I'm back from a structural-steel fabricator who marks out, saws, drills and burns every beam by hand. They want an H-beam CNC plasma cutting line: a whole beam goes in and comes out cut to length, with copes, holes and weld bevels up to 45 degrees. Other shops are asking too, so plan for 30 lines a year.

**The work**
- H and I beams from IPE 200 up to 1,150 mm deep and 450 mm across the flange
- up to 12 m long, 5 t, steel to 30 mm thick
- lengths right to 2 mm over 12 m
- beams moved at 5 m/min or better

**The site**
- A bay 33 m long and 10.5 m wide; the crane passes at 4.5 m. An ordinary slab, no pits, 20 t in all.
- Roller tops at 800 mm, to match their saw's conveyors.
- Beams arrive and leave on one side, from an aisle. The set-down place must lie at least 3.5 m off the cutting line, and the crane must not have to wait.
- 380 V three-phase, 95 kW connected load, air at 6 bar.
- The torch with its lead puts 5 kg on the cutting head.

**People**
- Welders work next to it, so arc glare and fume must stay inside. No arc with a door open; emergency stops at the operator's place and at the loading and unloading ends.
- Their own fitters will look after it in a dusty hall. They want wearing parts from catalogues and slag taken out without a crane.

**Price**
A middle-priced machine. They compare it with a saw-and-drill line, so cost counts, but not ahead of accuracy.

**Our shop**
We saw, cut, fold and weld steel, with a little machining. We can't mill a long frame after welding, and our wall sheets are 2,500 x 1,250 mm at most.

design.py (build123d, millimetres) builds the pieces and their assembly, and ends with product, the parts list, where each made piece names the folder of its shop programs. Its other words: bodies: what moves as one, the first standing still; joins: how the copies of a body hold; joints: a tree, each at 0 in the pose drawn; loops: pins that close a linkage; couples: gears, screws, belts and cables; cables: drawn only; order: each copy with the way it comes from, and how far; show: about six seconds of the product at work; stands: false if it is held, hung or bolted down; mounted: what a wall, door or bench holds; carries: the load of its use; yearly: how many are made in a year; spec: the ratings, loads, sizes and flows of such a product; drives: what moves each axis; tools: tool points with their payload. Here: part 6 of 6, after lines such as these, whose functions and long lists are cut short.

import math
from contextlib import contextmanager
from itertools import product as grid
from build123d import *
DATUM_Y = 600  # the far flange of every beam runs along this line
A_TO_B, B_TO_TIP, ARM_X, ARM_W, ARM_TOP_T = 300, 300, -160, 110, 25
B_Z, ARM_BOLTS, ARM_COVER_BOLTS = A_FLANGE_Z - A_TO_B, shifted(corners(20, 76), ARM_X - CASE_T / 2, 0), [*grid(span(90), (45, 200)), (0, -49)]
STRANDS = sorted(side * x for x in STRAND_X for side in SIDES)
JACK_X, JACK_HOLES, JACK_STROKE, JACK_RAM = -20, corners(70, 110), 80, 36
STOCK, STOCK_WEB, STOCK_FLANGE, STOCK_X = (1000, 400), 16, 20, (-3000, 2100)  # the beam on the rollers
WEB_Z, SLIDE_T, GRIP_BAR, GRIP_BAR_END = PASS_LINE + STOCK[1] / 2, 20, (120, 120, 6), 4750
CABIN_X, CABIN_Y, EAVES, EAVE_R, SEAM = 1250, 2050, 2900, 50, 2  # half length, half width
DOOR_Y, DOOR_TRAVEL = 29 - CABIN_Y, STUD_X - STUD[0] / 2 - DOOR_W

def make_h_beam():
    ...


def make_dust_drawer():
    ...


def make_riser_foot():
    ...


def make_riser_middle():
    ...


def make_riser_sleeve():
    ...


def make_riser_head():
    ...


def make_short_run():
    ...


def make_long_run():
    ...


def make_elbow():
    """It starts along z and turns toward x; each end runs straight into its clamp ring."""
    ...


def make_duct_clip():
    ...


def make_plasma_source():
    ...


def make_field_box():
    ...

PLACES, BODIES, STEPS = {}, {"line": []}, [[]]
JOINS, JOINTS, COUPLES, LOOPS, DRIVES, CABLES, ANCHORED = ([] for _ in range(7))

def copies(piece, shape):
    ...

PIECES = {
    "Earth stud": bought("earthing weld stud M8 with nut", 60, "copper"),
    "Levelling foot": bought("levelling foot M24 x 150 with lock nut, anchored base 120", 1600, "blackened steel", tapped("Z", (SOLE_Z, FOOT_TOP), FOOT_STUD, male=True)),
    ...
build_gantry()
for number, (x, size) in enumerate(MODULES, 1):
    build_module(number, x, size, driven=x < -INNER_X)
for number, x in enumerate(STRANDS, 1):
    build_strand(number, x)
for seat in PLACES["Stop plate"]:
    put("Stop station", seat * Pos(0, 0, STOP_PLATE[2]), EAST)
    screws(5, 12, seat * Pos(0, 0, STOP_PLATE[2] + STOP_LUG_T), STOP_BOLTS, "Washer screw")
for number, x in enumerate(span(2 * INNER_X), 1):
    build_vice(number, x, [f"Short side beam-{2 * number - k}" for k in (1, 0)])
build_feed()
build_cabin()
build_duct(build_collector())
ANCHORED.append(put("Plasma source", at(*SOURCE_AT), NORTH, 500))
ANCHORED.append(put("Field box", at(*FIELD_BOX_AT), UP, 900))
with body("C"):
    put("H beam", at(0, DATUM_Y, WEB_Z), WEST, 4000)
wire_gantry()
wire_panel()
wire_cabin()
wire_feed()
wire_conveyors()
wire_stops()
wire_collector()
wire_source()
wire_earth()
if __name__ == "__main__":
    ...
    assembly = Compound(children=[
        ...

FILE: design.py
        *copies("Dust drawer", make_dust_drawer()),  # Dust drawer
        *copies("Duct clip", make_duct_clip()),  # Duct clip
        *copies("Elbow", make_elbow()),  # Elbow
        *copies("Riser foot", make_riser_foot()),  # Riser foot
        *copies("Riser middle", make_riser_middle()),  # Riser middle
        *copies("Riser sleeve", make_riser_sleeve()),  # Riser sleeve
        *copies("Riser head", make_riser_head()),  # Riser head
        *copies("Short run", make_short_run()),  # Short run
        *copies("Long run", make_long_run()),  # Long run
        *copies("Plasma source", make_plasma_source()),  # Plasma source
        *copies("Field box", make_field_box()),  # Field box
        *copies("H beam", make_h_beam()),  # H beam
    ])

INFEED = [number for number, x in enumerate(STRANDS, 1) if x > 0]
OUTFEED = [entry["joint"] for entry in DRIVES if entry["joint"].startswith("outfeed")]
STAND_OFF, VICE_OPEN = 8, -60  # of the torch and of an open jaw from the work
NEAR_FLANGE, FAR_FLANGE, ON_WEB = DATUM_Y - STOCK[0] - B_TO_TIP - STAND_OFF, DATUM_Y + B_TO_TIP + STAND_OFF, WEB_Z + STOCK_WEB / 2 + STAND_OFF + B_TO_TIP - B_Z

product = {
    "name": "H-beam CNC plasma coping line",
    "yearly": 30,
    "pieces": PIECES,
    "bodies": BODIES,
    "joins": JOINS,
    "joints": JOINTS,
    "couples": COUPLES,
    "loops": LOOPS,
    "drives": DRIVES,
    # The control cabinet stands apart and is left out; its cables plug into the connector box on the far wall.
    # Rails: 380 V three-phase 160 A from the mains (plasma source 100 A, inverters and feed drive 50 A);
    #   220 V three-phase 25 A from the cabinet's transformer (seven servo drives); 24 V 20 A from its supply
    #   (brakes, valves, sensors, panel, lamp); air at 6 bar from the inlet cock to the connector box, and on to the valve
    #   island, the pulse tank and the plasma source. The main switch and a breaker for each rail, drive and motor are in the cabinet.
    # Earth: a core in each power cable, and a lead of 16 mm2 from the connector box's bar to the stud of each frame.
    # Y1, Y2, X, Z and gripper lift, 750 W: a servo drive each, 5 A and 15 A peak. A, 400 W, and B, 200 W: 3 A and 9 A peak.
    #   C, 2000 W: 6 A and 18 A peak. Each has one hybrid cable for power, earth, encoder and brake, through the loops of
    #   the axes before it; the brakes of Z, B and the lift hang on their drives' 24 V outputs.
    # Outfeed rollers, 4 x 750 W, hauls, 8 x 1500 W, and fan, 5500 W: inverters of 2.5, 4 and 13 A. Jacks, 8 x 750 W:
    #   reversing contactors. Their cables lie on the floor and carry the brakes too; the infeed's pass the field box.
    # X limits, breakaway and laser: sensor board on the saddle, then one signal cable to the controller's inputs.
    #   Y and C limits: a sensor cable each. Vices and gripper: valve island. Pulse valves and lamp: 24 V outputs.
    # Torch: one lead for current, pilot, gas and coolant from the plasma source; two work leads return from the brushes.
    # Screen and push buttons: one signal cable with 24 V and the link to the controller.
    # The three stop buttons and both door switches, a cable each, feed a two-channel safety relay. It takes the torque off all
    #   drives and inverters, drops contactors, brakes and valves, and cuts the arc and its gas over the source's signal cable.
    #   The gripper's valve keeps its position.
    "cables": CABLES,
    "order": STEPS[0],
    "stands": False,
    "mounted": ANCHORED,  # the floor holds these; cabin, collector and plasma source only stand on it, and no anchor is drawn
    "tools": [{"on": "Plasma torch-1", "at": [0, 0, B_Z - B_TO_TIP], "payload_kg": 5}],
    "carries": [{"on": [f"Roller tube-{k}" for k, place in enumerate(PLACES["Roller tube"], 1) if place.position.X > CABIN_X], "newtons": 49000}],  # a 12 m beam of 5 t
    "spec": {"grams": 17_000_000, "volts": 380, "watts": 95_000},
    "show": [
        {"move": {"C": 2700, "vice 1": VICE_OPEN, "X": NEAR_FLANGE, "B": 90, "left door": DOOR_TRAVEL, "right door": DOOR_TRAVEL, **{f"lift {k}": JACK_STROKE for k in INFEED}}, "seconds": 1.2},
        {"move": {"Z": -650, "Y": 150}, "seconds": 0.6},
        {"move": {"Z": 0, "Y": 0}, "seconds": 0.4},
        {"move": {"X": -250, "B": 0}, "seconds": 0.4},
        {"move": {"Z": ON_WEB}, "seconds": 0.3},
        {"move": {"X": 400, "Y": -200, "A": 180, "B": 30, **{f"transfer {k}": 2400 for k in INFEED}}, "seconds": 1.2},
        {"move": {"Z": 0, "A": 0}, "seconds": 0.4},
        {"move": {"X": FAR_FLANGE, "Y": 0, "B": -90}, "seconds": 0.4},
        {"move": {"Z": -650}, "seconds": 0.5},
        {"move": {"C": -1500, "Z": 0, "vice 2": VICE_OPEN, **{name: -1440 for name in OUTFEED}}, "seconds": 1.4},
    ],
}
